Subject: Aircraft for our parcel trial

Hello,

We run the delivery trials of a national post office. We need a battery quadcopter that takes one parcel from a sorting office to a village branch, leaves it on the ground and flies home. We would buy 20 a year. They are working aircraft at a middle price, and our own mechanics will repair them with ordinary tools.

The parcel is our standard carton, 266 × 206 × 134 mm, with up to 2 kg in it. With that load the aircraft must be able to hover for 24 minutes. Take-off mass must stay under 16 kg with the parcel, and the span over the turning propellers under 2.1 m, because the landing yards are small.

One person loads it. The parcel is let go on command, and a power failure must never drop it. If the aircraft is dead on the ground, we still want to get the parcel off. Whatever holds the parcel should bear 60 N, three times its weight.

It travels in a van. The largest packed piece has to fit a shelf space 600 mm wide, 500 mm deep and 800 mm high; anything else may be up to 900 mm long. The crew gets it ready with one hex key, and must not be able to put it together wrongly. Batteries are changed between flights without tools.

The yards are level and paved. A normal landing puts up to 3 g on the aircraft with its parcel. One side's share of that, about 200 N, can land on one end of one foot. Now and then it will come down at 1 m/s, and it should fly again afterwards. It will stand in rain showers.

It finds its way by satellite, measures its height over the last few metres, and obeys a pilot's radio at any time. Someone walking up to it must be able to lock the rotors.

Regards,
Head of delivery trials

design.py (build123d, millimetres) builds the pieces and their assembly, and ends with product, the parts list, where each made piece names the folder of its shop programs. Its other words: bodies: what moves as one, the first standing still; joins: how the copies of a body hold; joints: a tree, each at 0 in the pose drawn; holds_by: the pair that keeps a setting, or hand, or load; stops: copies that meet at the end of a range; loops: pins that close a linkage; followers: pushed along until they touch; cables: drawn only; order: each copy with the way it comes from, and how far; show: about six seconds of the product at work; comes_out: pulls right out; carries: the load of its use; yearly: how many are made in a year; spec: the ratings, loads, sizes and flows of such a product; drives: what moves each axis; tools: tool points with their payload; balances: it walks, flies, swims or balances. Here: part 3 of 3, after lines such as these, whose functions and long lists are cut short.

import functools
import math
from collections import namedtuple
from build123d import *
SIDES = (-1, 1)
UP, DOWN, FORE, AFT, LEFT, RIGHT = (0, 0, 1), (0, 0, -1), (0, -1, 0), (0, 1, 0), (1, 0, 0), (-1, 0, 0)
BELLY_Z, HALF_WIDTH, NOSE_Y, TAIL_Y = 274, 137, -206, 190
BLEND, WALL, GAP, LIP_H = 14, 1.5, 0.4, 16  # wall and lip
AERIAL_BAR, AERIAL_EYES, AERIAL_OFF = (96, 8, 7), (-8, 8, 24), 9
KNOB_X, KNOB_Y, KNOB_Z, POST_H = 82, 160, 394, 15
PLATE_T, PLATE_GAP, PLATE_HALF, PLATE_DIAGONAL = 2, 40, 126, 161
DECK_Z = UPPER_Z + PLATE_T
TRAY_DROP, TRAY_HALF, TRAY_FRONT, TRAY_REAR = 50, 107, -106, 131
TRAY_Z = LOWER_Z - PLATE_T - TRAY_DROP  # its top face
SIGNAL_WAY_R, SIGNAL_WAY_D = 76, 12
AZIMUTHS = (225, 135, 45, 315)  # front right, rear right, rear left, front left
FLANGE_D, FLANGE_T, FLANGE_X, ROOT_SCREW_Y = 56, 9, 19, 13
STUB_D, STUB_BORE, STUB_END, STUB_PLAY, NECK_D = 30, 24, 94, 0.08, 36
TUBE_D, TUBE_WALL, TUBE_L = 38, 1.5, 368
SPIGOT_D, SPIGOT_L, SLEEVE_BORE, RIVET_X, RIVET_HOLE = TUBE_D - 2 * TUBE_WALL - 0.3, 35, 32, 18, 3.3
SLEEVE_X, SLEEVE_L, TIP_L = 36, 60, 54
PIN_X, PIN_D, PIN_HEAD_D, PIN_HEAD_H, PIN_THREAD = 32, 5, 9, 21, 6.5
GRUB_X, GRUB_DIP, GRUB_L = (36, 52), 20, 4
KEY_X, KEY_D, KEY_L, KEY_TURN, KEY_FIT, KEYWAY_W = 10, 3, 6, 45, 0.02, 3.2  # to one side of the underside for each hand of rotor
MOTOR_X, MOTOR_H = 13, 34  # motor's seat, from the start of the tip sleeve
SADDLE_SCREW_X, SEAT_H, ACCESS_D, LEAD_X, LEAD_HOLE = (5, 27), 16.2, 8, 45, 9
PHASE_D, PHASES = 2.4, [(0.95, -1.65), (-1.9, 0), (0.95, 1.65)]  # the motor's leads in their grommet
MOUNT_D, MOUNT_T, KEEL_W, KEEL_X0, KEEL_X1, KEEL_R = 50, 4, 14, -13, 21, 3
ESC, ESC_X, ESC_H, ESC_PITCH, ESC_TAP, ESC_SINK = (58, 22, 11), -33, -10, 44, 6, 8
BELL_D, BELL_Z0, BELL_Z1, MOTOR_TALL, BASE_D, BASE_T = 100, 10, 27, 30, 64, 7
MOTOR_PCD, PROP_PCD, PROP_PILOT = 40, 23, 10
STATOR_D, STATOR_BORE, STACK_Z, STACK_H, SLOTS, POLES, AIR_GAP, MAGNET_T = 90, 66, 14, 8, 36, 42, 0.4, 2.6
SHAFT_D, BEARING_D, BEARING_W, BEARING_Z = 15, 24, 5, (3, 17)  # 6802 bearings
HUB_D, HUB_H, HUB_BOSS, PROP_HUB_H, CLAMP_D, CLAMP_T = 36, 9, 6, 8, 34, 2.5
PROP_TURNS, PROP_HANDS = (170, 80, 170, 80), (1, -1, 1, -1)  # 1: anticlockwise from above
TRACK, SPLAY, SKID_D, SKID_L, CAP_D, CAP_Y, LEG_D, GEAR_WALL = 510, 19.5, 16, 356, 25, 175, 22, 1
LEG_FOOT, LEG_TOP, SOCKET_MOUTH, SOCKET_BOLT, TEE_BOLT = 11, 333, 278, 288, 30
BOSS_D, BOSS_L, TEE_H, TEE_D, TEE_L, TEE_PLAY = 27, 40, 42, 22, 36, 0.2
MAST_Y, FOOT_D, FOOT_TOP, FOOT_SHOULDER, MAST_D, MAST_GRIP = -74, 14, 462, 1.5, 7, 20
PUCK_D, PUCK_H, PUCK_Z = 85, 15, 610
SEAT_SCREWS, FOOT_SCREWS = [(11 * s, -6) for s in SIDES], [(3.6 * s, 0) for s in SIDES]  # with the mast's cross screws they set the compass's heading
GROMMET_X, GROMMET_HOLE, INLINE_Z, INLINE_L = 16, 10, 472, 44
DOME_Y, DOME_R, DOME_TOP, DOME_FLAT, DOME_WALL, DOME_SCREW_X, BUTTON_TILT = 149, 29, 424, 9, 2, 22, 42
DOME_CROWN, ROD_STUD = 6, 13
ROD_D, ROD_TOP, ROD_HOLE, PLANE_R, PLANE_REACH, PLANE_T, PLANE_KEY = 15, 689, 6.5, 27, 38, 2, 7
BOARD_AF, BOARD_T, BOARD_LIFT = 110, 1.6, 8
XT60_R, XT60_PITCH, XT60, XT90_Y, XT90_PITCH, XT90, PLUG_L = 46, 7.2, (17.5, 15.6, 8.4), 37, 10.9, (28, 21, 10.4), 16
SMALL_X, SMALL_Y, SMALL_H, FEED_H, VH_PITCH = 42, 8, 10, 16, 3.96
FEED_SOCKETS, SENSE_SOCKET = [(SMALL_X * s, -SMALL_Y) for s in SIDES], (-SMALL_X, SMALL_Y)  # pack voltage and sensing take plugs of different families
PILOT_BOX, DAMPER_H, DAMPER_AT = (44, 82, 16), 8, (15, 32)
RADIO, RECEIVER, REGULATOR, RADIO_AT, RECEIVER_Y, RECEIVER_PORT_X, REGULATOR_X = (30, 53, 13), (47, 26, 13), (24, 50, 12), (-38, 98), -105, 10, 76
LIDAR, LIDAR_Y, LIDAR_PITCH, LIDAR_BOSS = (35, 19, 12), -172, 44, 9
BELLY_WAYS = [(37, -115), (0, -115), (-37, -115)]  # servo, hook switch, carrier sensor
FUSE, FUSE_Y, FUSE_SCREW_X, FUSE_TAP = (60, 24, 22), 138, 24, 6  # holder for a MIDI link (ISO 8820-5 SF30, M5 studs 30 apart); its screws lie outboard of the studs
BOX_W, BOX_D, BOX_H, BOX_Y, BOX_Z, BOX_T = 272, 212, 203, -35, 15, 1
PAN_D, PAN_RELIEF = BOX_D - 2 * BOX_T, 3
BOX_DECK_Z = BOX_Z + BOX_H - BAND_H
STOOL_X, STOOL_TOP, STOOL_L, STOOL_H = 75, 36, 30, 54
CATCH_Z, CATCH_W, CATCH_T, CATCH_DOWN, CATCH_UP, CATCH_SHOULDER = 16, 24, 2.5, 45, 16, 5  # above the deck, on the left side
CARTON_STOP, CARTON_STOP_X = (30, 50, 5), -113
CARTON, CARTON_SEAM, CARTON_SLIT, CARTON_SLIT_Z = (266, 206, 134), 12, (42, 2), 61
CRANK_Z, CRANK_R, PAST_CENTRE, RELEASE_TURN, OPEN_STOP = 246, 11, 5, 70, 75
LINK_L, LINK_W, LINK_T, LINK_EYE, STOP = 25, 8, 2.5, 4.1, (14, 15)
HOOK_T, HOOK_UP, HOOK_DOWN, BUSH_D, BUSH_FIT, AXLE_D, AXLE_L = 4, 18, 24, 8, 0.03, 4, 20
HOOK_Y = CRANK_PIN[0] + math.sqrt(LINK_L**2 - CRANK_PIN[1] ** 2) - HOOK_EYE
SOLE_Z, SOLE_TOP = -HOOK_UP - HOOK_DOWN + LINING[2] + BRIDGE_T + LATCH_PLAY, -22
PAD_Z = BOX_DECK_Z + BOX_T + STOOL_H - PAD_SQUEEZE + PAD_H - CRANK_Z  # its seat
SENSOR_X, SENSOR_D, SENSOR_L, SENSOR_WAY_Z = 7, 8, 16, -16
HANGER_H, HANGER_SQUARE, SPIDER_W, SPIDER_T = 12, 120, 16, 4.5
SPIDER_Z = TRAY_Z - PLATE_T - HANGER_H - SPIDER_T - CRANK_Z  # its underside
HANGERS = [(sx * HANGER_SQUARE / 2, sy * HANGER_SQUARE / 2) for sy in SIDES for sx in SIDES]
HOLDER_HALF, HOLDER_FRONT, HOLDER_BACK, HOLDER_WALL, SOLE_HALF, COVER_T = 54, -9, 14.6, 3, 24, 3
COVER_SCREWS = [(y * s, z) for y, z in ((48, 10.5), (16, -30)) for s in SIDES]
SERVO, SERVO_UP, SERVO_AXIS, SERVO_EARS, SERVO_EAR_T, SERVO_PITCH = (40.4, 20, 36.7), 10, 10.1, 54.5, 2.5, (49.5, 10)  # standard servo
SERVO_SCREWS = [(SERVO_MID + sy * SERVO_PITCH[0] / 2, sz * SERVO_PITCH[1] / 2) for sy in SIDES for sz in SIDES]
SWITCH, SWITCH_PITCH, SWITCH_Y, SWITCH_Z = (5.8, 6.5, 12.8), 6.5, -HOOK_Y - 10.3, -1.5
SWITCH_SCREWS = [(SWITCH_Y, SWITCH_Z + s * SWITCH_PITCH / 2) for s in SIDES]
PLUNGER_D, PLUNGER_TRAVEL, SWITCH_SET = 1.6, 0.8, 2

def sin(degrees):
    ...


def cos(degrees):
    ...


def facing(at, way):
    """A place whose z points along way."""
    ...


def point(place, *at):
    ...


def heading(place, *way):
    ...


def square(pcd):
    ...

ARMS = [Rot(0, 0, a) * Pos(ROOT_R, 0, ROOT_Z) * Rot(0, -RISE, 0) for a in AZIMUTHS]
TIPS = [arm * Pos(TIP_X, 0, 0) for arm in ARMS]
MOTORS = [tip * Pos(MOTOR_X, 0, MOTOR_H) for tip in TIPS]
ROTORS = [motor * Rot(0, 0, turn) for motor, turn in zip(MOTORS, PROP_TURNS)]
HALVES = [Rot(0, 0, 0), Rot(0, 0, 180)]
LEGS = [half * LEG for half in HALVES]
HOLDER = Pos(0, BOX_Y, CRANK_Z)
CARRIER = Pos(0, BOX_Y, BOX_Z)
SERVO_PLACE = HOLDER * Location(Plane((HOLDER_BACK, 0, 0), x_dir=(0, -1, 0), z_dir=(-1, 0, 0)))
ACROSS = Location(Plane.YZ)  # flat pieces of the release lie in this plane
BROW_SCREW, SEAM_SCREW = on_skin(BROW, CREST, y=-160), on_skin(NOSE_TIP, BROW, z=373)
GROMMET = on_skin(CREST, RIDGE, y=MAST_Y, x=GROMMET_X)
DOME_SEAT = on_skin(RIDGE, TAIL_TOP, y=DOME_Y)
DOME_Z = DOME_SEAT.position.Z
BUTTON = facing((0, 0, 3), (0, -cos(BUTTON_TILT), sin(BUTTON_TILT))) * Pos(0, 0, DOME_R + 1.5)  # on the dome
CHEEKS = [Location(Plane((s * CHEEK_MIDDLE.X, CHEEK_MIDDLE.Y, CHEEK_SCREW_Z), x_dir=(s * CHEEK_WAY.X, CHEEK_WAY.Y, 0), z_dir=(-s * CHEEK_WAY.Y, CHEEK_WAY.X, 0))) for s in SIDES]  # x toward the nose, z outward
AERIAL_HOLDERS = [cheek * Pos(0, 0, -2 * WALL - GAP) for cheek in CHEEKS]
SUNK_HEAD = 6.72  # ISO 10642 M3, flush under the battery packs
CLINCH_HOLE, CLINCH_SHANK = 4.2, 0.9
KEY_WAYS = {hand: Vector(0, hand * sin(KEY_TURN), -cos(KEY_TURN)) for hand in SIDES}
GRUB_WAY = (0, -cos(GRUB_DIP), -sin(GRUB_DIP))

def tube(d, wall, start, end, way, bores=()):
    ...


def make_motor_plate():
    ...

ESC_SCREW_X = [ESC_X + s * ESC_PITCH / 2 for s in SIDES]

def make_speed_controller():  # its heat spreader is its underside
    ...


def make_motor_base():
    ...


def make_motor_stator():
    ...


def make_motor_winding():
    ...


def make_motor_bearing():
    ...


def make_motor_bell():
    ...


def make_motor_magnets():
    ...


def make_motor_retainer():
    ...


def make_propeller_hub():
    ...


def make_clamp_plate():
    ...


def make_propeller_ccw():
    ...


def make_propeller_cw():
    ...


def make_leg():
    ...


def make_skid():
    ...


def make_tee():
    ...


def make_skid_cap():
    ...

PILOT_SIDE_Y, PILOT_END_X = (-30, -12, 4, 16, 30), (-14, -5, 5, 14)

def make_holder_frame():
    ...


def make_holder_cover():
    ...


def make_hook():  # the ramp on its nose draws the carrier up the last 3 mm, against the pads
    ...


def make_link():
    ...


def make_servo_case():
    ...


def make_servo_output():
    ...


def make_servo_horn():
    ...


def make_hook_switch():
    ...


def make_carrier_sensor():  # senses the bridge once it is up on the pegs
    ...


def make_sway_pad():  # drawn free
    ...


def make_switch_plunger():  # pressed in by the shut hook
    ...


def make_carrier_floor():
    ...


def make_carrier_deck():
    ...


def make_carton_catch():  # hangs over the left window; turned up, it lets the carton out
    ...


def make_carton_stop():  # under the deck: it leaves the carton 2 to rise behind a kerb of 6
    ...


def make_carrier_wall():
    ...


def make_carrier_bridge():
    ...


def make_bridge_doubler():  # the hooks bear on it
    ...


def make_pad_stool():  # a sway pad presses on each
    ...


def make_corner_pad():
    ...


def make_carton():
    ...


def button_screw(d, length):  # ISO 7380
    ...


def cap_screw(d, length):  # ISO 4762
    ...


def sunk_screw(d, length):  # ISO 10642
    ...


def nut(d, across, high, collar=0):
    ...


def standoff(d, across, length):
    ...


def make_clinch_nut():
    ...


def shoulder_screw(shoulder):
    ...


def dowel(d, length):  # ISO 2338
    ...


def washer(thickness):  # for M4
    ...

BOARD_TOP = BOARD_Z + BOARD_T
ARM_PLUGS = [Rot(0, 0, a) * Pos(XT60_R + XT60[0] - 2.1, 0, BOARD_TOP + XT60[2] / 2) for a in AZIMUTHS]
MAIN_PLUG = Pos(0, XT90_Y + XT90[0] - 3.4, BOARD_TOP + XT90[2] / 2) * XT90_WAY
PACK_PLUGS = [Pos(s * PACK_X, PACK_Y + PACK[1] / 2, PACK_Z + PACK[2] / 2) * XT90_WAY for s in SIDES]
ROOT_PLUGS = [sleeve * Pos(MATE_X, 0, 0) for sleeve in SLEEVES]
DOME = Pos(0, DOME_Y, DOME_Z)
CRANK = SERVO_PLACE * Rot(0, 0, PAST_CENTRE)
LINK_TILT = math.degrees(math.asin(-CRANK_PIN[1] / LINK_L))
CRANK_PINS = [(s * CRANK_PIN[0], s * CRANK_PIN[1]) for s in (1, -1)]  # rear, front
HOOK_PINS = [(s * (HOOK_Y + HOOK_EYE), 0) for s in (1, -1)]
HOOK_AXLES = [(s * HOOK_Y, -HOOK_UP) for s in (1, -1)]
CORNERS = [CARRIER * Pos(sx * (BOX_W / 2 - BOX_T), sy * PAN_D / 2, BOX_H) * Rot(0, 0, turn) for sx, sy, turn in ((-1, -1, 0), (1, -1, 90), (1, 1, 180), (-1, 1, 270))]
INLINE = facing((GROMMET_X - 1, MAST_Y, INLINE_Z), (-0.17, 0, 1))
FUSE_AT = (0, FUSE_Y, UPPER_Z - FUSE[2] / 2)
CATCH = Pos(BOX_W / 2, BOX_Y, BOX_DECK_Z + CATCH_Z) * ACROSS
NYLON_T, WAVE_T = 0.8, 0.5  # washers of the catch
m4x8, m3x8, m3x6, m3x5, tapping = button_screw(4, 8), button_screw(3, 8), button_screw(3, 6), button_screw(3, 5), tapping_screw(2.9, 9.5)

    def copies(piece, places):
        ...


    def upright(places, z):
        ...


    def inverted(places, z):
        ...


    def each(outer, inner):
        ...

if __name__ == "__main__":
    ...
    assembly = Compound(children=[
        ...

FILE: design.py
        *copies(make_speed_controller(), each(TIPS, [Pos(ESC_X, 0, ESC_H)])),  # Speed controller
        *copies(sunk_screw(3, 10), each(TIPS, inverted([(x, 0) for x in ESC_SCREW_X], (ESC_SINK - SUNK_HEAD - SLEEVE_BORE) / 2))),  # Controller screw
        *copies(make_motor_plate(), each(TIPS, [Pos(MOTOR_X, 0, 0)])),  # Motor plate
        *copies(button_screw(4, 12), each(TIPS, inverted([(x, 0) for x in SADDLE_SCREW_X], SEAT_H))),  # Saddle screw
        *copies(make_motor_base(), MOTORS),  # Motor base
        *copies(make_motor_stator(), MOTORS),  # Motor stator
        *copies(make_motor_winding(), MOTORS),  # Motor winding
        *copies(make_motor_bearing(), each(MOTORS, [Pos(0, 0, z) for z in BEARING_Z])),  # Motor bearing
        *copies(make_motor_bell(), ROTORS),  # Motor bell
        *copies(make_motor_magnets(), ROTORS),  # Motor magnets
        *copies(make_motor_retainer(), ROTORS),  # Motor retainer
        *copies(cap_screw(4, 10), each(MOTORS, inverted(square(MOTOR_PCD), -MOUNT_T))),  # Motor screw
        *copies(make_propeller_hub(), each(ROTORS, [Pos(0, 0, MOTOR_TALL)])),  # Propeller hub
        *copies(make_propeller_ccw(), each(ROTORS[0::2], [Pos(0, 0, MOTOR_TALL + HUB_H)])),  # Propeller CCW
        *copies(make_propeller_cw(), each(ROTORS[1::2], [Pos(0, 0, MOTOR_TALL + HUB_H)])),  # Propeller CW
        *copies(make_clamp_plate(), each(ROTORS, [Pos(0, 0, MOTOR_TALL + HUB_H + PROP_HUB_H)])),  # Clamp plate
        *copies(cap_screw(3, 25), each(ROTORS, upright(square(PROP_PCD), MOTOR_TALL + HUB_H + PROP_HUB_H + CLAMP_T))),  # Propeller screw
        *copies(make_leg(), LEGS),  # Leg
        *copies(make_tee(), LEGS),  # Tee
        *copies(make_skid(), LEGS),  # Skid
        *copies(make_skid_cap(), each(LEGS, [facing((0, s * CAP_Y, 0), (0, s, 0)) for s in SIDES])),  # Skid cap
        *copies(button_screw(4, 35), [facing(Vector(point(leg, 0, 0, at)) + (0, -BOSS_D / 2, 0), (0, -1, 0)) for leg in LEGS for at in (TEE_BOLT, SOCKET_BOLT)]),  # Leg bolt
        *copies(nut(4, 7, 3.2, 1.8), [facing(Vector(point(leg, 0, 0, at)) + (0, BOSS_D / 2, 0), (0, 1, 0)) for leg in LEGS for at in (TEE_BOLT, SOCKET_BOLT)]),  # Leg nut
        *copies(button_screw(3, 30), each(LEGS, [facing((TEE_D / 2, 0, 0), (1, 0, 0))])),  # Skid bolt
        *copies(nut(3, 5.5, 2.4, 1.6), each(LEGS, [facing((-TEE_D / 2, 0, 0), RIGHT)])),  # Skid nut
        *copies(standoff(3, 5.5, HANGER_H), each([HOLDER], upright(HANGERS, SPIDER_Z + SPIDER_T))),  # Hanger
        *copies(sunk_screw(3, 8), each([Pos(0, BOX_Y, 0)], upright(HANGERS, TRAY_Z))),  # Hanger screw
        *copies(button_screw(3, 10), each([HOLDER], inverted(HANGERS, SPIDER_Z))),  # Holder screw
        HOLDER * make_holder_frame(),  # Holder frame-1
        HOLDER * make_holder_cover(),  # Holder cover-1
        *copies(tapping, [HOLDER * facing((HOLDER_FRONT - COVER_T, y, z), RIGHT) for y, z in COVER_SCREWS]),  # Cover screw
        SERVO_PLACE * make_servo_case(),  # Servo case-1
        CRANK * make_servo_output(),  # Servo output-1
        CRANK * make_servo_horn(),  # Servo horn-1
        HOLDER * facing((-HOOK_T / 2, 0, 0), RIGHT) * m3x5,  # Horn screw-1
        *copies(tapping, [HOLDER * facing((HOLDER_BACK - SERVO_EAR_T, y, z), RIGHT) for y, z in SERVO_SCREWS]),  # Servo screw
        *copies(dowel(AXLE_D, AXLE_L), [HOLDER * facing((HOLDER_FRONT - 0.5, *axle), (1, 0, 0)) for axle in HOOK_AXLES]),  # Hook axle
        *copies(make_hook(), [HOLDER * half * Pos(0, HOOK_Y, -HOOK_UP) * ACROSS for half in HALVES]),  # Hook
        *copies(tube(BUSH_D + BUSH_FIT, (BUSH_D + BUSH_FIT - AXLE_D - 0.04) / 2, -HOOK_T / 2, HOOK_T / 2, UP), [HOLDER * Pos(0, *axle) * ACROSS for axle in HOOK_AXLES]),  # Hook bush
        *copies(make_link(), [HOLDER * Pos(-HOOK_T / 2 - 0.25 - LINK_T, *pin) * ACROSS * Rot(0, 0, LINK_TILT + turn) for pin, turn in zip(CRANK_PINS, (0, 180))]),  # Link
        *copies(shoulder_screw(3), [HOLDER * facing((-HOOK_T / 2, *pin), RIGHT) for pin in CRANK_PINS + HOOK_PINS]),  # Link screw
        HOLDER * Pos(0, SWITCH_Y, SWITCH_Z) * make_hook_switch(),  # Hook switch-1
        HOLDER * Pos(0, SWITCH_Y, SWITCH_Z) * make_switch_plunger(),  # Switch plunger-1
        *copies(cap_screw(2, 25), [HOLDER * facing((-SWITCH[0] / 2, y, z), RIGHT) for y, z in SWITCH_SCREWS]),  # Switch screw
        *copies(nut(2, 4, 1.6, 0.6), [HOLDER * facing((HOLDER_BACK + HOLDER_WALL, y, z), LEFT) for y, z in SWITCH_SCREWS]),  # Switch nut
        HOLDER * Pos(SENSOR_X, 0, SOLE_Z) * make_carrier_sensor(),  # Carrier sensor-1
        *copies(make_sway_pad(), [HOLDER * Pos(s * STOOL_X, 0, PAD_Z) for s in SIDES]),  # Sway pad
        CARRIER * make_carrier_floor(),  # Carrier floor-1
        Pos(0, BOX_Y, BOX_DECK_Z) * make_carrier_deck(),  # Carrier deck-1
        *copies(make_carrier_wall(), [CARRIER * half * Pos(0, -PAN_D / 2, 0) * Rot(90, 0, 0) for half in HALVES]),  # Carrier wall
        Pos(0, BOX_Y, BOX_DECK_Z + BOX_T) * make_carrier_bridge(),  # Carrier bridge-1
        Pos(0, BOX_Y, CRANK_Z - HOOK_UP - HOOK_DOWN) * make_bridge_doubler(),  # Bridge doubler-1
        *copies(make_pad_stool(), [Pos(s * STOOL_X, BOX_Y, BOX_DECK_Z + BOX_T) * Rot(0, 0, 90) for s in SIDES]),  # Pad stool
        Pos(CARTON_STOP_X, BOX_Y, BOX_DECK_Z) * make_carton_stop(),  # Carton stop-1
        CATCH * facing((0, 0, -BOX_T), DOWN) * make_clinch_nut(),  # Catch nut-1
        *copies(washer(NYLON_T), [CATCH * Pos(0, 0, z) for z in (0, NYLON_T + CATCH_T)]),  # Catch washer
        CATCH * Pos(0, 0, NYLON_T) * make_carton_catch(),  # Carton catch-1
        CATCH * Pos(0, 0, 2 * NYLON_T + CATCH_T) * washer(WAVE_T),  # Catch spring-1
        CATCH * Pos(0, 0, CLINCH_SHANK - BOX_T) * shoulder_screw(CATCH_SHOULDER),  # Catch screw-1
        *copies(make_corner_pad(), CORNERS),  # Corner pad
        CARRIER * Pos(0, 0, BOX_T) * make_carton(),  # Carton-1
    ])


# ---------------------------------------------------------------- product

def names(piece, first, last=None):
    return [f"{piece}-{k}" for k in range(first, (last or first) + 1)]


def share(piece, k, count=1):
    """The copies of a piece that belong to arm or leg k."""
    return names(piece, k * count + 1, (k + 1) * count)


def made(folder, material, finish, **more):
    return {"folder": folder, "material": material, "finish": finish, **more}


def bought(name, material, finish, grams, **more):
    return {"bought": name, "material": material, "finish": finish, "grams": grams, **more}


def thread(d, start, end, male=False, pitch=None):
    return {"male": male, "d": d, "pitch": pitch or {3: 0.5, 4: 0.7, 5: 0.8}[d], "from": start, "to": end}


def spacer(d, length, grams, material="aluminium"):
    deep = min(10, length / 2)
    ends = [thread(d, (0, 0, 0), (0, 0, deep)), thread(d, (0, 0, length), (0, 0, length - deep))] if length > 20 else [thread(d, (0, 0, 0), (0, 0, length))]
    return bought(f"hexagon standoff M{d} x {length}, female-female, {material}", material, material, grams, threads=ends)


def put(copies, way=None, travel=40, **more):
    step = {"put": [copies] if isinstance(copies, str) else copies, **more}
    return {**step, "from": way, "travel": travel} if way else step

ALU, STRONG, SHEET, NYLON = "aluminium 6061-T6", "aluminium 7075-T6", "aluminium 5052-H32", "PA12"
YELLOW, WHITE, BLACK = "#f2d21b paint", "#ececec paint", "black anodised"
MOTOR = "brushless outrunner motor 9008, 100 KV, 36 slots 42 poles, 12S, 1000 W"
SERVO_NAME = "hobby servo standard 60 g, digital, 180 deg, 2 N m"
SWITCH_NAME = "sub-miniature microswitch 13 mm, 3 A"
ROTOR_NAMES = ["front right rotor", "rear right rotor", "rear left rotor", "front left rotor"]
PROPELLERS = ["Propeller CCW-1", "Propeller CW-1", "Propeller CCW-2", "Propeller CW-2"]
ROOT_SLEEVES = ["Root sleeve-1", "Root sleeve CW-1", "Root sleeve-2", "Root sleeve CW-2"]
SLEEVE_THREADS = [thread(PIN_D, (PIN_X, 0, -STUB_D / 2), (PIN_X, 0, -TUBE_D / 2))]
STAINLESS = {"finish": "stainless steel"}

PIECES = {
    "Lower plate": made("lower_plate", STRONG, BLACK),
    "Top plate": made("top_plate", ALU, BLACK),
    "Battery tray": made("battery_tray", ALU, BLACK),
    "Battery rail": made("battery_rail", "phenolic laminate", "#6b4426 plastic"),
    "Arm root": made("arm_root", ALU, "aluminium"),
    "Leg socket": made("leg_socket", ALU, YELLOW),
    "Power board": made("power_board", "FR4", "green"),
    "Lower shell": made("lower_shell", NYLON, WHITE),
    "Canopy": made("canopy", NYLON, YELLOW),
    "Nose": made("nose", NYLON, YELLOW),
    "Seam clip": made("seam_clip", NYLON, "white plastic"),
    "Battery door": made("battery_door", NYLON, WHITE),
    "Mast foot": made("mast_foot", ALU, WHITE),
    "Mast": made("mast", ALU, "black paint"),
    "Antenna seat": made("antenna_seat", ALU, WHITE),
    "Antenna dome": made("antenna_dome", NYLON, YELLOW),
    "Ground plane": made("ground_plane", ALU, WHITE),
    "Aerial holder": made("aerial_holder", NYLON, "white plastic"),
    "Lead guide": made("lead_guide", NYLON, "white plastic"),
    "Plug holder": made("plug_holder", NYLON, "white plastic"),
    "Root sleeve": made("root_sleeve", ALU, WHITE, threads=SLEEVE_THREADS),
    "Root sleeve CW": made("root_sleeve_cw", ALU, WHITE, threads=SLEEVE_THREADS),
    "Lock pin": made("lock_pin", "stainless steel 303", "stainless steel", threads=[thread(PIN_D, (0, 0, PIN_THREAD - TUBE_D), (0, 0, -TUBE_D), True)]),
    "Arm tube": made("arm_tube", ALU, YELLOW),
    "Tip sleeve": made("tip_sleeve", ALU, WHITE),
    "Tip cap": made("tip_cap", NYLON, WHITE),
    "Controller tongue": made("controller_tongue", ALU, "aluminium"),
    "Motor plate": made("motor_plate", ALU, WHITE),
    "Propeller hub": made("propeller_hub", ALU, BLACK),
    "Clamp plate": made("clamp_plate", ALU, BLACK),
    "Leg": made("leg", STRONG, YELLOW),
    "Tee": made("tee", ALU, WHITE),
    "Skid": made("skid", STRONG, YELLOW),
    "Holder frame": made("holder_frame", NYLON, YELLOW),
    "Holder cover": made("holder_cover", NYLON, YELLOW),
    "Hook": made("hook", ALU, "aluminium"),
    "Link": made("link", "brass C260", "brass"),
    "Carrier floor": made("carrier_floor", SHEET, YELLOW),
    "Carrier deck": made("carrier_deck", SHEET, YELLOW),
    "Carrier wall": made("carrier_wall", ALU, YELLOW),
    "Carrier bridge": made("carrier_bridge", SHEET, YELLOW),
    "Bridge doubler": made("bridge_doubler", ALU, YELLOW),
    "Pad stool": made("pad_stool", SHEET, YELLOW),
    "Carton catch": made("carton_catch", ALU, YELLOW),
    "Carton stop": made("carton_stop", NYLON, "white plastic"),
    "Corner pad": made("corner_pad", NYLON, "#33261c paint"),
    "Carton": bought("postal carton 266 x 206 x 134", "card", "#ad8256 paint", 160, prop=True),
    "Motor base": bought(MOTOR, "aluminium", "black paint", 58, threads=[thread(4, (x, y, 0), (x, y, BASE_T)) for x, y in square(MOTOR_PCD)]),
    "Motor stator": bought(MOTOR, "electrical steel", "dark grey paint", 72),
    "Motor winding": bought(MOTOR, "copper", "copper", 50),
    "Motor bearing": bought(MOTOR, "bearing steel", "steel", 7),
    "Motor bell": bought(MOTOR, "aluminium", "#1d1c1a paint", 66, threads=[thread(3, (x, y, MOTOR_TALL), (x, y, MOTOR_TALL - 6.4)) for x, y in square(PROP_PCD)]),
    "Motor magnets": bought(MOTOR, "neodymium", "nickel", 34),
    "Motor retainer": bought(MOTOR, "steel", "steel", 2),
    "Propeller CCW": bought("carbon propeller 28 x 9.2 inch, anticlockwise", "carbon fibre", "#2a2927 plastic", 85),
    "Propeller CW": bought("carbon propeller 28 x 9.2 inch, clockwise", "carbon fibre", "#2a2927 plastic", 85),
    "Speed controller": bought("brushless speed controller 60 A, 6S to 12S, potted on an aluminium heat spreader", "aluminium", "dark grey paint", 38, threads=[thread(3, (s * ESC_PITCH / 2, 0, 0), (s * ESC_PITCH / 2, 0, ESC_TAP)) for s in SIDES]),
    "Battery": bought("lithium polymer battery pack 6S 22.2 V 16 Ah 15C, with protection board, thermistor and female XT90-S anti-spark socket", "lithium polymer", "#26303c plastic", 1900),
    "Battery strap": bought("hook-and-loop battery strap 12 x 400, an eye at each end", "fabric", "black fabric", 5),
    "Pack ribbon": bought("self-adhesive battery pull ribbon 14 x 0.5, with a finger loop", "fabric", "red fabric", 3),
    "Pack cushion": bought("self-adhesive foam strip 12 x 8, slick face, cut 210 long", "foam", "black foam", 1.5),
    "Sway pad": bought("self-adhesive rubber foot 16 x 8, 4 kg", "rubber", "black rubber", 1.7),
    "Bumper": bought("silicone tube 7.9 x 14.3, cut 28 long", "silicone", "black rubber", 3.6),
    "Main fuse": bought("MIDI fuse 100 A 58 V, in an insulated holder with two M3 inserts", "nylon", "black plastic", 34,
                        threads=[thread(3, (s * FUSE_SCREW_X, 0, FUSE[2] / 2), (s * FUSE_SCREW_X, 0, FUSE[2] / 2 - FUSE_TAP)) for s in SIDES]),
    "Cable tie": bought("nylon cable tie, 2.5 wide, closed round one lead and trimmed", "nylon", "black plastic", 0.1),
    "Tube rivet": bought("blind rivet 3.2 x 6, dome, aluminium, grip 1.5 to 3.5", "aluminium", "aluminium", 0.34, set=True),
    "Arm socket": bought("XT60PW-F board socket, 60 A", "nylon", "#e8b414 plastic", 4),
    "Arm plug": bought("XT60 cable plug, male, 60 A", "nylon", "#e8b414 plastic", 4),
    "Main socket": bought("XT90PW-M board socket, 90 A", "nylon", "#e8b414 plastic", 9),
    "Main plug": bought("XT90 cable plug, female, 90 A", "nylon", "#e8b414 plastic", 9),
    "Battery plug": bought("XT90 cable plug, male, 90 A", "nylon", "#e8b414 plastic", 9),
    "Root socket": bought("keyed cable socket, female, XT60 size, two 60 A and two signal contacts", "nylon", "#e8b414 plastic", 4),
    "Root plug": bought("keyed cable plug, male, XT60 size, two 60 A and two signal contacts", "nylon", "#e8b414 plastic", 4),
    "Feed connector": bought("JST VH 2-way latching socket with its plug, 10 A", "nylon", "white plastic", 1.5),
    "Small connector": bought("JST XH 3-way socket with its plug, 3 A", "nylon", "white plastic", 1),
    "Flight controller": bought("flight controller 5 V 3 W, with gyroscopes, accelerometers, barometer and safety switch input", "ABS", "#30343a plastic", 48),
    "Damper": bought("self-adhesive damping foot 12 x 8", "rubber", "#3c6fb0 rubber", 1),
    "Telemetry radio": bought("telemetry radio module 5 V 1 W", "aluminium", "black paint", 24),
    "Radio receiver": bought("remote control receiver module 5 V 0.5 W, with two aerials on coaxial leads", "ABS", "black plastic", 15),
    "Servo regulator": bought("step-down regulator module 60 V to 6 V 5 A", "aluminium", "#7a1c1c paint", 22),
    "Avionics regulator": bought("step-down regulator module 60 V to 5 V 5 A", "aluminium", "#7a1c1c paint", 22),
    "Range finder": bought("laser range finder sensor 5 V 0.4 W, 8 m", "ABS", "black plastic", 6),
    "Satellite receiver": bought("GNSS receiver with compass 5 V 0.5 W", "ABS", "#f4f4f6 plastic", 60, threads=[thread(3, (x, y, 0), (x, y, 6)) for x, y in SEAT_SCREWS]),
    "Inline plug": bought("in-line cable plug and socket, 6-way", "nylon", "black plastic", 5),
    "Rod antenna": bought("glass fibre rod antenna 15 x 263, 50 ohm bulkhead", "glass fibre", "#c3c7c0 plastic", 45, threads=[thread(6, (0, 0, 0), (0, 0, -ROD_STUD), True, 0.75)]),
    "Safety button": bought("sealed momentary push button switch 7 mm, 24 V 0.5 A", "nylon", "black plastic", 3, threads=[thread(7, (0, 0, 3), (0, 0, -4), True, 0.75)]),
    "Button nut": bought("panel nut M7 x 0.75", "brass", "blackened steel", 0.5, threads=[thread(7, (0, 0, 0), (0, 0, 2), False, 0.75)]),
    "Grommet": bought("rubber grommet for a 10 mm hole, 10 x 7, 1.5 mm panel", "rubber", "black rubber", 0.68, flexible=True),
    "Roof grommet": bought("split rubber grommet for a 10 mm hole and a 3 mm lead, 1.5 mm panel", "rubber", "black rubber", 0.8, flexible=True),
    "Lead grommet": bought("rubber sealing grommet for a 9 mm hole and three 2.4 mm leads, 4 mm panel", "rubber", "black rubber", 0.5, flexible=True),
    "Skid cap": bought("rubber end cap for 16 mm tube", "rubber", "#77756f rubber", 7),
    "Servo case": bought(SERVO_NAME, "pa6, glass-filled", "black plastic", 58.8),
    "Servo output": bought(SERVO_NAME, "brass", "brass", 1.2, threads=[thread(3, (0, 0, SERVO_UP + 5.4), (0, 0, SERVO_UP + 0.6))]),
    "Servo horn": bought("double servo horn, 25 teeth, M3 holes 22 apart", "aluminium", "aluminium", 3, threads=[thread(3, (s * CRANK_R, 0, HOLDER_BACK + HOOK_T / 2), (s * CRANK_R, 0, HOLDER_BACK - HOOK_T / 2)) for s in SIDES]),
    "Hook switch": bought(SWITCH_NAME, "nylon", "black plastic", 0.58),
    "Switch plunger": bought(SWITCH_NAME, "nylon", "red plastic", 0.02),
    "Carrier sensor": bought("inductive proximity sensor, smooth barrel 8 x 16, 5 to 30 V, 2 mm on aluminium", "stainless steel", "stainless steel", 4),
    "Hook bush": bought("oil-soaked plain bearing, 4 bore, 8 outside, 4 long", "sintered bronze", "bronze", 1),
    "Link screw": bought("shoulder screw 4 x 3, M3", "stainless steel", "stainless steel", 1.3, threads=[thread(3, (0, 0, 0), (0, 0, -HOOK_T), True)]),
    "Catch screw": bought("shoulder screw 4 x 5, M3", "stainless steel", "stainless steel", 1.5, threads=[thread(3, (0, 0, 0), (0, 0, -HOOK_T), True)]),
    "Thumb screw": bought("knurled thumb screw M4 x 12, low, head 16 x 3.5", "stainless steel 303", "stainless steel", 6.3, threads=[thread(4, (0, 0, 0), (0, 0, -12), True)]),
    "Plate spacer": spacer(4, PLATE_GAP, 4),
    "Tray spacer": spacer(4, TRAY_DROP, 5),
    "Canopy post": spacer(4, POST_H, 1.3),
    "Board spacer": spacer(3, BOARD_LIFT, 1.4, "brass"),
    "Hanger": spacer(3, HANGER_H, 2.1, "brass"),
    "Tray nut": {"bought": "CLINCH M3"},
    "Catch nut": {"bought": "CLINCH M3"},
    "Catch washer": {"bought": "NYLON M4"},
    "Root key": {"bought": f"ISO2338 {KEY_D}x{KEY_L}"},
    "Lug insert": {"bought": "INSERT M3x4"},
    "Door insert": {"bought": "INSERT M4x8"},
    "Hook axle": {"bought": f"ISO2338 {AXLE_D}x{AXLE_L}"},
    **{name: {"bought": size, **STAINLESS} for size, group in {
        "ISO7380 M4x8": ["Lower screw", "Top screw", "Tray screw", "Post screw"],
        "ISO10642 M3x8": ["Hanger screw"], "ISO10642 M3x10": ["Controller screw"], "ISO7380 M3x10": ["Holder screw"], "ISO7380 M4x12": ["Saddle screw"], "ISO7380 M4x35": ["Leg bolt"],
        "ISO7380 M3x5": ["Board screw", "Horn screw"], "ISO7380 M3x6": ["Lug screw", "Fuse screw"], "DIN137 M4": ["Catch spring"],
        "ISO7380 M3x8": ["Belly screw", "Tongue screw", "Tube screw", "Receiver screw", "Mast screw", "Foot screw"], "ISO7380 M3x30": ["Skid bolt"],
        "ISO4762 M4x10": ["Motor screw"], "ISO4762 M3x25": ["Propeller screw"], f"ISO4026 M4x{GRUB_L}": ["Sleeve screw"],
        "TAPPING 2.9x9.5": ["Seam screw", "Cap screw", "Cover screw", "Servo screw", "Finder screw", "Cheek screw"], "TAPPING 2.9x13": ["Dome screw"],
        "ISO4762 M2x25": ["Switch screw"], "ISO10511 M2": ["Switch nut"], "ISO10511 M4": ["Leg nut"], "ISO10511 M3": ["Skid nut"], "ISO4035 M6x0.75": ["Antenna nut"]}.items() for name in group},
}


def motor_unit(k):
    return [c for part in ("base", "stator", "winding", "bell", "magnets", "retainer") for c in share(f"Motor {part}", k)] + share("Motor bearing", k, 2)


def root_steps(k):
    """The root's harness goes in from the stub's end, its XT60 plug first; the plug is pushed home while the frame is still open."""
    out = heading(ARMS[k], 1, 0, 0)
    return [put(share("Root key", k), heading(ARMS[k], *KEY_WAYS[PROP_HANDS[k]]), 10),
            {"group": f"guide {k + 1}", "steps": [put(share("Lead guide", k)), put(share("Root socket", k), out)]}, put(f"@guide {k + 1}", out, 50),
            put(share("Arm plug", k), path=[heading(ARM_PLUGS[k], 10, 0, 0), (0, 0, 50)])]


def arm_steps(k):
    out, up, left = (heading(ARMS[k], *way) for way in ((1, 0, 0), UP, (0, 1, 0)))
    inward, down, right = (tuple(-Vector(way)) for way in (out, up, left))
    sides = share("Tongue screw", k, 4)
    return [
        {"group": f"motor {k + 1}", "steps": [put(motor_unit(k)), put(share("Motor plate", k), down), put(share("Motor screw", k, 4), down)]},
        {"group": f"controller {k + 1}", "steps": [put(share("Controller tongue", k)), put(share("Speed controller", k), up), put(share("Controller screw", k, 2), down)]},
        {"group": f"arm {k + 1}", "steps": [
            put(ROOT_SLEEVES[k]), put(share("Plug holder", k), out), put(share("Root plug", k), out), put(share("Arm tube", k), out), put(share("Tip sleeve", k), out),
            put(share("Tube rivet", k), down), put(share("Lead grommet", k), up),
            put(f"@controller {k + 1}", out, 130), put(sides[:2], right), put(sides[2:], left), put(share("Tube screw", k), down), put(f"@motor {k + 1}", up), put(share("Saddle screw", k, 2), down, 60),
            put(share("Tip cap", k), out), put(share("Cap screw", k), left)]},
        put(f"@arm {k + 1}", out, 80), put(share("Lock pin", k), up, 50), put(share("Sleeve screw", k, 2), heading(ARMS[k], *GRUB_WAY), 10)]


def leg_steps(k):
    down, outward = heading(LEGS[k], *DOWN), heading(LEGS[k], 1, 0, 0)
    bolts, nuts, caps = share("Leg bolt", k, 2), share("Leg nut", k, 2), share("Skid cap", k, 2)
    return [
        {"group": f"leg {k + 1}", "steps": [
            put(share("Tee", k)), put(share("Skid", k), (0, 1, 0), 210), put(share("Skid bolt", k), outward), put(share("Skid nut", k), tuple(-Vector(outward))),
            put(caps[0], heading(LEGS[k], 0, -1, 0)), put(caps[1], heading(LEGS[k], 0, 1, 0)), put(share("Leg", k), heading(LEGS[k], *UP)), put(bolts[0], (0, -1, 0)), put(nuts[0], (0, 1, 0))]},
        put(f"@leg {k + 1}", down, 70), put(bolts[1], (0, -1, 0)), put(nuts[1], (0, 1, 0))]


def propeller_steps(k):
    up = heading(ARMS[k], *UP)
    return [put(share("Propeller hub", k), up), put(PROPELLERS[k], up), put(share("Clamp plate", k), up), put(share("Propeller screw", k, 4), up)]


# Screws in metal are set with medium threadlocker; lock pins, set screws and thumb screws carry a reusable locking coat.
# The power wiring is made before the top plate closes the frame. Bells and propellers are balanced together, to G2.5.
ORDER = [
    {"group": "carrier", "steps": [  # deburred, spot welded, then painted
        put("Carrier bridge-1"), put("Bridge doubler-1", DOWN, 60), put("Carrier deck-1", DOWN, 70), put(names("Pad stool", 1, 2), UP, 70),
        put("Carrier wall-1", FORE), put("Carrier floor-1", DOWN), put("Carrier wall-2", AFT), put("Catch nut-1", RIGHT, 10),
        put(names("Corner pad", 1, 4), UP), put("Carton stop-1", path=[(0, 0, -10), (-50, 0, 0)]), put("Carton-1", LEFT, BOX_W + 10),
        put("Catch washer-1", LEFT), put("Carton catch-1", LEFT), put("Catch washer-2", LEFT), put("Catch spring-1", LEFT), put("Catch screw-1", LEFT)]},
    put("Lower plate-1"), put(names("Pack cushion", 1, 2), DOWN), put(names("Tray spacer", 1, 6), DOWN), put(names("Tray screw", 1, 6), UP), put(names("Bumper", 1, 6), DOWN, 60),
    put(names("Arm root", 1, 4) + names("Plate spacer", 1, 4), UP, 60), put("Leg socket-1", LEFT), put("Leg socket-2", RIGHT), put(names("Lower screw", 1, 28), DOWN, 60),
    put(names("Board spacer", 1, 4), UP), put(names("Board screw", 1, 4), DOWN),
    {"group": "board", "steps": [put("Power board-1"), put(names("Arm socket", 1, 4) + names("Feed connector", 1, 2) + ["Main socket-1", "Small connector-1"], UP)]},
    put("@board", UP, 50), put(names("Board screw", 5, 8), UP), *[step for k in range(4) for step in root_steps(k)], put("Main plug-1", AFT, 90),
    {"group": "top deck", "steps": [
        put("Top plate-1"), put(names("Canopy post", 1, 2) + ["Mast foot-1"], UP), put(names("Post screw", 1, 2) + names("Foot screw", 1, 2), DOWN),
        put("Main fuse-1", DOWN), put(names("Fuse screw", 1, 2), UP), put(names("Damper", 1, 4), UP), put("Flight controller-1", UP),
        put(["Telemetry radio-1", "Radio receiver-1", "Servo regulator-1", "Avionics regulator-1"], UP)]},
    put("@top deck", UP), put(names("Top screw", 1, 28), UP),
    {"group": "tray", "steps": [put("Battery tray-1"), put(names("Tray nut", 1, 4), UP), put(names("Battery rail", 1, 4), UP), put(names("Hanger", 1, 4), DOWN), put(names("Hanger screw", 1, 4), UP)]},
    put("@tray", DOWN), put(names("Tray screw", 7, 12), DOWN),
    *leg_steps(0), *leg_steps(1),
    *[step for k in range(4) for step in arm_steps(k)],
    {"group": "belly", "steps": [
        put("Lower shell-1"), put(names("Door insert", 1, 2), AFT), put(names("Grommet", 1, 3), DOWN), put("Range finder-1", UP, 100), put(names("Finder screw", 1, 2), UP),
        *[step for k, cheek in enumerate(CHEEKS) for step in (put(share("Aerial holder", k), path=[heading(cheek, 0, 0, -10), (0, 0, 100)]), put(share("Cheek screw", k, 2), heading(cheek, *UP)))]]},
    put("@belly", DOWN, 130), put(names("Belly screw", 1, 4), DOWN),
    *[{"group": f"hook {k}", "steps": [put(f"Hook-{k}"), put(f"Hook bush-{k}", RIGHT)]} for k in (1, 2)],
    {"group": "holder", "steps": [
        put("Holder frame-1"), put(["Carrier sensor-1", *names("Sway pad", 1, 2)], DOWN), put(["Servo case-1", "Servo output-1"], RIGHT, 60), put(names("Servo screw", 1, 4), RIGHT),
        put(["Hook switch-1", "Switch plunger-1"], RIGHT), put(names("Switch screw", 1, 2), RIGHT), put(names("Switch nut", 1, 2), LEFT),
        put(names("Hook axle", 1, 2), RIGHT), put("Servo horn-1", RIGHT), put("Horn screw-1", RIGHT), put("@hook 1", RIGHT), put("@hook 2", RIGHT), put(names("Link", 1, 2), RIGHT),
        put(names("Link screw", 1, 4), RIGHT), put("Holder cover-1", RIGHT, 90), put(names("Cover screw", 1, 4), RIGHT)]},
    put("@holder", DOWN), put(names("Holder screw", 1, 4), DOWN), put(names("Cable tie", 2, 4), in_place="tied"),
    {"group": "dome", "steps": [
        put("Antenna dome-1"), put("Safety button-1", path=[heading(BUTTON, 0, 0, -14), (0, 0, -40)]), put("Button nut-1", heading(BUTTON, *UP)),
        put("Ground plane-1", UP), put("Rod antenna-1", UP), put("Antenna nut-1", DOWN)]},
    {"group": "canopy", "steps": [
        put("Canopy-1"), put(names("Lug insert", 1, 4), DOWN), put("Roof grommet-1", UP), put("Cable tie-1", in_place="tied"), put(names("Seam clip", 1, 2), DOWN),
        put(names("Seam screw", 1, 2), heading(BROW_SCREW, *UP)), put("@dome", heading(DOME_SEAT, *UP)), put(names("Dome screw", 1, 2), heading(DOME_SEAT, *DOWN))]},
    put("@canopy", UP, 200), put(names("Thumb screw", 1, 2), UP), put(names("Lug screw", 1, 4), DOWN),
    {"group": "nose", "steps": [put("Nose-1"), put(names("Lug insert", 5, 6), DOWN)]},
    put("@nose", FORE, 80), put(names("Seam screw", 3, 4), heading(SEAM_SCREW, *UP)), put(names("Lug screw", 5, 6), DOWN),
    {"group": "mast", "steps": [put("Satellite receiver-1"), put("Antenna seat-1", DOWN), put(names("Receiver screw", 1, 2), DOWN), put("Mast-1", DOWN), put("Mast screw-2", AFT)]},
    put("@mast", UP), put("Mast screw-1", AFT), put("Inline plug-1", LEFT),
    *[step for k in range(4) for step in propeller_steps(k)],
    *[step for k in (1, 2) for step in ({"group": f"pack {k}", "steps": [put(f"Battery-{k}"), put(f"Pack ribbon-{k}", in_place="wound")]}, put(f"@pack {k}", AFT, 300))],
    put("Battery strap-1", in_place="tied"), put(names("Battery plug", 1, 2), AFT, 70),
    put("Battery door-1", AFT), put(names("Thumb screw", 3, 4), AFT),
    put("@carrier", path=[(0, 0, -BOX_Z), (0, -300, 0)]),
]


def cable(d, colour, *stops):
    """Stops are (point, direction), or (place, point, direction) in that place's coordinates."""
    way = [(point(s[0], *s[1]), heading(s[0], *s[2])) if len(s) == 3 else s for s in stops]
    return {"d": d, "finish": f"{colour} rubber", "through": [["frame", at, tuple(Vector(along).normalized())] for at, along in way]}


PORT_Z, PORT_X, PORT_Y = DECK_Z + DAMPER_H + PILOT_BOX[2] / 2, PILOT_BOX[0] / 2 + 2, PILOT_BOX[1] / 2 + 2
FEED_X, FEED_Z, SMALL_TOP = REGULATOR_X - REGULATOR[0] / 2 - 2, DECK_Z + REGULATOR[2] / 2, BOARD_TOP + SMALL_H
RADIO_Z = DECK_Z + RADIO[2] / 2


def arm_cables(k):
    arm, tip, mate, (sx, sy) = ARMS[k], TIPS[k], ROOT_PLUGS[k], (math.copysign(1, v) for v in (cos(AZIMUTHS[k]), sin(AZIMUTHS[k])))
    inner, outer, pin, mouth, level = ESC_X - ESC[0] / 2, ESC_X + ESC[0] / 2, SLEEVE_X + PIN_X, -FLANGE_X - FLANGE_T / 2, ESC_H + ESC[2] / 2

    def coiled(d, colour, y, z, start, end_z):
        """In the tube the three leads lie in four loose turns, so that the controller can be drawn out of the tip."""
        coil = [(arm, (150 + 14 * n, 11 * cos(start + 90 * n), 11 * sin(start + 90 * n)), (0.81, -sin(start + 90 * n), cos(start + 90 * n))) for n in range(17)]
        return cable(d, colour, (mate, (PLUG_L, y, z), LEFT), *coil, (tip, (inner, y * 1.6, end_z), LEFT))

    supply = [run for s, colour in zip(SIDES, ("black", "red")) for run in (
        cable(3.5, colour, (ARM_PLUGS[k], (PLUG_L, s * XT60_PITCH / 2, 0), LEFT), (arm, (mouth, 6 * s, -2), LEFT), (arm, (pin + 2, 6.6 * s, -1), LEFT), (mate, (-XT60[0], s * XT60_PITCH / 2, -1), LEFT)),
        coiled(3.5, colour, s * XT60_PITCH / 2, 0, 90 - 90 * s, level))]
    signal = [cable(2, "white", ((sx * PORT_X, sy * PILOT_SIDE_Y[-1], PORT_Z), (sx, 0, 0)), (Rot(0, 0, AZIMUTHS[k]), (SIGNAL_WAY_R, 0, DECK_Z - 1), (0.6, 0, -1)),
                    (arm, (mouth, 0, 7), LEFT), (arm, (pin + 2, 5.8, 2.4), LEFT), (mate, (-XT60[0], 1.5, 2.2), LEFT)), coiled(2, "white", 0, 2.5, 90, level + 3)]
    phases = [cable(PHASE_D, "black", (tip, (outer, side, z), LEFT), (tip, (SADDLE_SCREW_X[1] + 1, side, z), LEFT), (tip, (LEAD_X + x, y, 12.5), UP), (tip, (LEAD_X + x, y, MOTOR_H), UP))
              for (x, y), side, z in zip(PHASES, (-5.5, 4, 7), (level, level + 3, level))]  # beside the saddle screws' way
    return supply + signal + phases


def pack_cable(k, colour):
    """A pack's outer pole to the same pole of the main plug."""
    s, plug = SIDES[k], PACK_PLUGS[k]
    x, y, z = point(plug, PLUG_L, s * XT90_PITCH / 2, 0)
    high = MAIN_PLUG.position.Z
    return cable(5.5, colour, ((x, y, z), AFT), ((x, y + (high - z) / 2, (z + high) / 2), UP), ((x, y, high), FORE), (point(MAIN_PLUG, PLUG_L, s * XT90_PITCH / 2, 0), FORE))


def series_cable(k):
    """A pack's inner pole to the fuse."""
    s = SIDES[k]
    x, y, z = point(PACK_PLUGS[k], PLUG_L, -s * XT90_PITCH / 2, 0)
    return cable(5.5, "blue", ((x, y, z), AFT), ((x + 4 * s, y + 30, z + 30), (0.15 * s, 0, 1)), ((x + 9 * s, y + 13, FUSE_AT[2] - 3), (0, -1, 0.3)), ((s * FUSE[0] / 2, *FUSE_AT[1:]), (-s, 0, 0)))


def nose_cable(x, port, beside, *last):
    """From the flight controller's front sockets over the plates' front edge."""
    return [((PILOT_END_X[port] + beside, -PORT_Y, PORT_Z), FORE), ((x + beside, -112, PORT_Z + 1), FORE), ((x + beside, -142, 358), DOWN), *last]


def belly_cable(way, *last):
    """From a side socket of the flight controller over the plates' front edge and through a grommet in the belly."""
    x, y = BELLY_WAYS[way]
    s = math.copysign(1, x)
    return [((s * PORT_X, PILOT_SIDE_Y[1], PORT_Z), (s, 0, 0)), ((x + s, -30, PORT_Z + 6), FORE), ((x, -112, PORT_Z + 1), FORE), ((x, -142, 358), DOWN), ((x, y, BELLY_Z + 8), DOWN),
            ((x, y, CRANK_Z + 18), DOWN), *last]


def aerial(k):
    s, holder = SIDES[k], AERIAL_HOLDERS[k]
    return cable(1.2, "grey", ((s * (RECEIVER[0] / 2 + 2), RECEIVER_Y, RADIO_Z), (s, 0, 0)), ((s * 52, -124, RADIO_Z), FORE), ((s * 58, -140, 350), DOWN), ((s * 104, -128, 305), (0.4 * s, 0, -1)),
                 (holder, (AERIAL_EYES[0] - 6, 0, -AERIAL_OFF), LEFT), (holder, (AERIAL_EYES[-1] + 12, 0, -AERIAL_OFF), LEFT))


LOOP_Z = DECK_Z + 8  # the canopy's three leads lie on the deck in loops, long enough to unplug them with the canopy lifted 150
# Rails:
#   44.4 V, 84 A peak and 31 A in hover: two packs in series (anti-spark sockets) through a 100 A fuse, 8 AWG and XT90 plugs, to J1 of the power board and its shunt.
#   44.4 V, 21 A peak an arm: J2 to J5, 14 AWG pairs and the connector in each arm root, straight to the four 60 A speed controllers.
#   On every XT connector the bevelled side is minus (black, pad 1) and the square side plus (red, pad 2); the live half is the female one, but for the series harness's two pack plugs.
#   5 V, 2 A: J6 (2 A fuse) and the avionics regulator, to the flight controller, and from it to both radios, the satellite receiver, the range finder and the carrier sensor.
#   6 V, 2.6 A at stall: J7 (2 A fuse) and the servo regulator, to the flight controller's servo rail and the release servo.
# Each motor has three phase leads, with bullet plugs, from its controller, which has a signal pair from outputs 1 to 4; there is no brake or encoder.
# The servo is on output 5, the hook switch and the carrier sensor on digital inputs, the range finder and radios on serial ports, J8 (current, voltage) on the analogue port.
# The hooks shut when the sensor finds the bridge, so one person loads; switch and sensor together confirm that the carrier is caught, or has dropped.
# The safety button is on the flight controller's safety input, which cuts outputs 1 to 4 and so all four drives. It is pressed with the rotors at rest, and a broken lead changes nothing in flight.
# The rotors are started from a distance, by radio, and the transmitter's kill switch cuts the same four outputs at any time.
CABLES = [
    *[run for k in range(4) for run in arm_cables(k)],
    pack_cable(0, "black"), pack_cable(1, "red"), series_cable(0), series_cable(1),
    *[cable(3, "red", ((x, y, BOARD_TOP + FEED_H), UP), ((x, y, FEED_Z - 14), UP), ((s * FEED_X, y, FEED_Z), (s, 0, 0))) for s, (x, y) in zip(SIDES, FEED_SOCKETS)],
    *[cable(3, "red", ((s * FEED_X, 20, FEED_Z), (-s, 0, 0)), ((s * PORT_X, PILOT_SIDE_Y[3], PORT_Z), (-s, 0, 0))) for s in SIDES],
    cable(2.5, "grey", ((*SENSE_SOCKET, SMALL_TOP), UP), ((*SENSE_SOCKET, PORT_Z - 16), UP), ((-PORT_X, PILOT_SIDE_Y[2], PORT_Z), LEFT)),
    cable(2, "yellow", ((PILOT_END_X[2], PORT_Y, PORT_Z), AFT), ((26, 64, LOOP_Z), LEFT), ((92, 64, LOOP_Z), LEFT), ((110, 82, LOOP_Z), AFT), ((92, 100, LOOP_Z), RIGHT), ((34, 104, LOOP_Z), RIGHT),
          ((0, DOME_Y - 8, 380), AFT), ((0, DOME_Y + 3, 390), UP), (DOME * BUTTON, (0, 0, -16), UP)),
    cable(2.5, "grey", ((PILOT_END_X[0], PORT_Y, PORT_Z), AFT), ((RADIO_AT[0], RADIO_AT[1] - RADIO[1] / 2 - 2, RADIO_Z), (-0.5, 1, 0))),
    *[cable(1.6, colour, ((PILOT_END_X[2] + s, -PORT_Y, PORT_Z), FORE), ((RECEIVER_PORT_X + s, MAST_Y + 4, RADIO_Z), FORE), ((RECEIVER_PORT_X + s, RECEIVER_Y + RECEIVER[1] / 2 + 2, RADIO_Z), FORE))
      for s, colour in zip(SIDES, ("red", "grey"))],
    aerial(0), aerial(1),
    cable(2, "brown", ((RADIO_AT[0], RADIO_AT[1] + RADIO[1] / 2 + 2, RADIO_Z), AFT), ((-52, 140, LOOP_Z - 3), RIGHT), ((-92, 134, LOOP_Z - 3), (-1, -0.4, 0)), ((-110, 102, LOOP_Z - 2), FORE),
          ((-88, 82, LOOP_Z), LEFT), ((-66, 104, LOOP_Z + 2), AFT), ((-58, 134, LOOP_Z + 3), (0.6, 1, 0)), ((-22, DOME_Y + 4, LOOP_Z), LEFT), ((-7, DOME_Y + 6, DOME_Z + 2), UP),
          ((0, DOME_Y, DOME_TOP + PLANE_T - ROD_STUD), UP)),
    cable(3, "black", ((PILOT_END_X[3], -PORT_Y, PORT_Z), FORE), ((34, -65, LOOP_Z), LEFT), ((96, -65, LOOP_Z), LEFT), ((108, -77, LOOP_Z), FORE), ((96, -89, LOOP_Z), RIGHT),
          ((36, -78, LOOP_Z + 1), (-1, 0.2, 0)), (GROMMET, (0, 0, -9), UP), (GROMMET, (0, 0, 3), UP), ((GROMMET_X + 8, MAST_Y, 440), UP), (INLINE, (0, 0, 0), UP)),
    cable(3, "black", (INLINE, (0, 0, INLINE_L), UP), ((GROMMET_X + 8, MAST_Y, 574), (0.2, 0, 1)), ((GROMMET_X + 11, MAST_Y, PUCK_Z), UP)),
    *[cable(1.6, colour, *nose_cable(-28, 0, s, ((s - 10, LIDAR_Y + 6, 310), (0.3, -0.3, -1)), ((s - 6, LIDAR_Y, BELLY_Z + WALL + 0.5 + LIDAR[2]), DOWN))) for s, colour in zip(SIDES, ("red", "grey"))],
    cable(3, "white", ((PILOT_END_X[1], -PORT_Y, PORT_Z), FORE), ((-12, MAST_Y, PORT_Z + 1), FORE), ((-10, -116, PORT_Z + 1), FORE), ((-5, -142, 358), DOWN), ((*BELLY_WAYS[1], BELLY_Z + 8), DOWN),
          ((*BELLY_WAYS[1], CRANK_Z + 16), DOWN), (HOLDER, (0, -HOLDER_HALF - 6, SWITCH_Z), AFT), (HOLDER, (0, SWITCH_Y - 5, SWITCH_Z), AFT)),
    cable(3, "orange", *belly_cable(0, ((BELLY_WAYS[0][0], BELLY_WAYS[0][1] + 18, CRANK_Z), AFT), (HOLDER, (BELLY_WAYS[0][0], -SERVO_AXIS, 0), AFT))),
    cable(2, "green", *belly_cable(2, (HOLDER, (-12, -72, -12), LEFT), (HOLDER, (32, -44, SENSOR_WAY_Z), AFT), (HOLDER, (32, -10, SENSOR_WAY_Z), AFT), (HOLDER, (22, 0, SENSOR_WAY_Z), RIGHT),
                                   (HOLDER, (SENSOR_X + 6.5, 0, SENSOR_WAY_Z), RIGHT), (HOLDER, (SENSOR_X, 0, SOLE_Z + SENSOR_L), DOWN))),
]

HOVER = 1440
product = {
    "name": "Postal delivery quadcopter",
    "yearly": 20,
    "pieces": PIECES,
    "bodies": {
        "frame": ["Lower plate-1"],
        **{name: [*share("Motor bell", k), *share("Motor magnets", k), *share("Motor retainer", k), *share("Propeller hub", k), PROPELLERS[k], *share("Clamp plate", k), *share("Propeller screw", k, 4)]
           for k, name in enumerate(ROTOR_NAMES)},
        "crank": ["Servo output-1", "Servo horn-1", "Horn screw-1", *names("Link screw", 1, 2)],
        "rear link": ["Link-1"], "front link": ["Link-2"],
        "rear hook": ["Hook-1", "Hook bush-1", "Link screw-3"], "front hook": ["Hook-2", "Hook bush-2", "Link screw-4"],
        "plunger": ["Switch plunger-1"],
        "carrier": ["Carrier floor-1", "Carrier deck-1", "Carrier bridge-1", "Bridge doubler-1", "Carton stop-1", "Carton-1", "Catch nut-1", *names("Catch washer", 1, 2), "Catch spring-1", "Catch screw-1",
                    *names("Carrier wall", 1, 2), *names("Pad stool", 1, 2), *names("Corner pad", 1, 4)],
        "catch": ["Carton catch-1"],
    },

    "joins": [
        *[[a, b, "glue"] for k, root in enumerate(ROOT_SLEEVES, 1) for a, b in (  # epoxy; each plug is bedded with its arm pinned on a root
            (root, f"Arm tube-{k}"), (f"Tip sleeve-{k}", f"Arm tube-{k}"), (f"Plug holder-{k}", root), (f"Root plug-{k}", f"Plug holder-{k}"),
            (f"Lead guide-{k}", f"Arm root-{k}"), (f"Root socket-{k}", f"Lead guide-{k}"))],
        *[[f"{piece}-{k}", f"{seat}-{k}", "press"] for piece, seat in (("Root key", "Arm root"), ("Lead grommet", "Tip sleeve")) for k in range(1, 5)],
        *[[socket, "Power board-1", "solder"] for socket in ["Main socket-1", "Small connector-1", *names("Arm socket", 1, 4), *names("Feed connector", 1, 2)]],
        *[[f"{at} plug-{k}", f"{at} socket-{k}", "press"] for at in ("Arm", "Root") for k in range(1, 5)],  # these and the next hold by their sprung pins and pull out by hand
        ["Main plug-1", "Main socket-1", "press"], *[[f"Battery plug-{k}", f"Battery-{k}", "press"] for k in (1, 2)],
        *[[rail, "Battery tray-1", "glue"] for rail in names("Battery rail", 1, 4)],
        *[[a, b, "glue"] for k in (1, 2) for a, b in ((f"Pack cushion-{k}", "Lower plate-1"), (f"Pack ribbon-{k}", f"Battery-{k}"), (f"Sway pad-{k}", "Holder frame-1"))],
        ["Carrier sensor-1", "Holder frame-1", "glue"],
        *[[f"Bumper-{k}", f"Tray spacer-{k}", "press"] for k in range(1, 7)],
        *[[f"Battery-{2 - k % 2}", f"Battery rail-{k}", "rests"] for k in range(1, 5)],  # and the strap draws both packs against the front bumpers
        *[["Battery strap-1", spacer, "tie"] for spacer in names("Tray spacer", 5, 6)],
        *[[nut, "Battery tray-1", "press"] for nut in names("Tray nut", 1, 4)],
        *[[damper, face, "glue"] for damper in names("Damper", 1, 4) for face in ("Top plate-1", "Flight controller-1")],
        *[[unit, "Top plate-1", "glue"] for unit in ("Telemetry radio-1", "Radio receiver-1", "Servo regulator-1", "Avionics regulator-1")],  # mounting tape
        *[[insert, "Lower shell-1", "press"] for insert in names("Door insert", 1, 2)],  # knurled inserts, these and the next, are melted in
        *[[f"Lug insert-{k}", "Canopy-1" if k <= 4 else "Nose-1", "press"] for k in range(1, 7)],
        *[[cap, f"Skid-{k + 1}", "press"] for k in range(2) for cap in share("Skid cap", k, 2)],
        *[[f"Hook bush-{k}", f"Hook-{k}", "press"] for k in (1, 2)],
        *[[wall, piece, "weld"] for wall in names("Carrier wall", 1, 2) for piece in ("Carrier floor-1", "Carrier deck-1")],  # spot welds
        ["Bridge doubler-1", "Carrier bridge-1", "weld"], *[[piece, "Carrier deck-1", "weld"] for piece in ("Carrier bridge-1", *names("Pad stool", 1, 2))],
        ["Catch nut-1", "Carrier deck-1", "press"], ["Carton stop-1", "Carrier deck-1", "glue"],
        *[[pad, face, "glue"] for k, pad in enumerate(names("Corner pad", 1, 4)) for face in ("Carrier deck-1", f"Carrier wall-{k // 2 + 1}")],
        ["Carton-1", "Carrier floor-1", "rests"],
    ],
    "joints": [
        *[{"name": name, "type": "hinge", "on": "frame", "moves": name, "at": point(MOTORS[k], 0, 0, STACK_Z), "axis": heading(MOTORS[k], *UP)} for k, name in enumerate(ROTOR_NAMES)],
        {"name": "release", "type": "hinge", "on": "frame", "moves": "crank", "at": point(HOLDER, 0, 0, 0), "axis": LEFT, "range": [0, RELEASE_TURN]},
        *[{"name": f"{end} link", "type": "hinge", "on": "crank", "moves": f"{end} link", "at": point(HOLDER, -3.5, *pin), "axis": LEFT} for end, pin in zip(("rear", "front"), CRANK_PINS)],
        *[{"name": f"{end} hook", "type": "hinge", "on": "frame", "moves": f"{end} hook", "at": point(HOLDER, 0, *axle), "axis": LEFT} for end, axle in zip(("rear", "front"), HOOK_AXLES)],
        {"name": "plunger", "type": "slide", "on": "frame", "moves": "plunger", "at": point(HOLDER, 0, SWITCH_Y + 4, 0), "axis": AFT, "range": [0, PLUNGER_TRAVEL]},
        {"name": "drop", "type": "slide", "on": "frame", "moves": "carrier", "at": point(HOLDER, 0, 0, SOLE_Z), "axis": DOWN, "range": [0, BOX_Z], "comes_out": True},
        {"name": "catch", "type": "hinge", "on": "carrier", "moves": "catch", "at": point(CATCH, 0, 0, NYLON_T + CATCH_T / 2), "axis": LEFT, "holds_by": ["Catch washer-2", "Carton catch-1"]},
    ],
    "followers": [
        {"joint": "drop", "between": ["Bridge doubler-1", "Hook-2"], "toward": 1},  # it hangs on both hooks until they open; the later one is named
        {"joint": "plunger", "between": ["Switch plunger-1", "Hook-2"], "toward": 1},
    ],
    "loops": [{"between": [f"{end} link", f"{end} hook"], "at": point(HOLDER, -3.5, *pin), "axis": LEFT} for end, pin in zip(("rear", "front"), HOOK_PINS)],
    "stops": [{"joint": "release", "at": 0, "between": ["Link-1", "Holder cover-1"]}],
    "drives": [
        *[{"joint": name, "by": [f"Motor stator-{k + 1}", f"Motor bell-{k + 1}"], "rated": 1.4, "peak": 2.2, "speed": 20400} for k, name in enumerate(ROTOR_NAMES)],
        {"joint": "release", "by": ["Servo case-1", "Servo output-1"], "rated": 0.65, "peak": 2, "speed": 375},
    ],
    "tools": [{"on": "Carrier floor-1", "at": point(CARRIER, 0, 0, CARTON[2] / 2), "payload_kg": 2}],
    "balances": True,
    "carries": [{"on": ["Carrier floor-1"], "newtons": 60}],  # three times the parcel
    "cables": CABLES,
    "order": ORDER,
    "show": [
        {"move": {name: hand * HOVER for name, hand in zip(ROTOR_NAMES, PROP_HANDS)}, "seconds": 2, "steady": True},
        {"move": {"release": RELEASE_TURN, **{name: hand * 1.5 * HOVER for name, hand in zip(ROTOR_NAMES, PROP_HANDS)}}, "seconds": 1, "steady": True},
        {"move": {name: hand * 2 * HOVER for name, hand in zip(ROTOR_NAMES, PROP_HANDS)}, "seconds": 1, "steady": True},
        {"move": {name: hand * 3 * HOVER for name, hand in zip(ROTOR_NAMES, PROP_HANDS)}, "seconds": 2, "steady": True},
    ],
    "spec": {
        "grams": 10500,
        "volts": 44.4, "watts": 1400, "run_hours": 0.4,  # in hover, with the parcel
        "loads": [
            {"on": "Motor plate-1", "newtons": 66, "way": heading(MOTORS[0], *UP), "at": point(MOTORS[0], 0, 0, 0)},  # full thrust; all arms are alike
            {"on": "Skid-1", "newtons": 200, "way": UP, "at": point(LEGS[0], 0, 0, 0)},  # one leg's share of a landing at 3 g
            {"on": "Skid-1", "newtons": 200, "way": UP, "at": point(LEGS[0], 0, CAP_Y, 0)},  # the same, on one end of the skid
        ],
    },
}
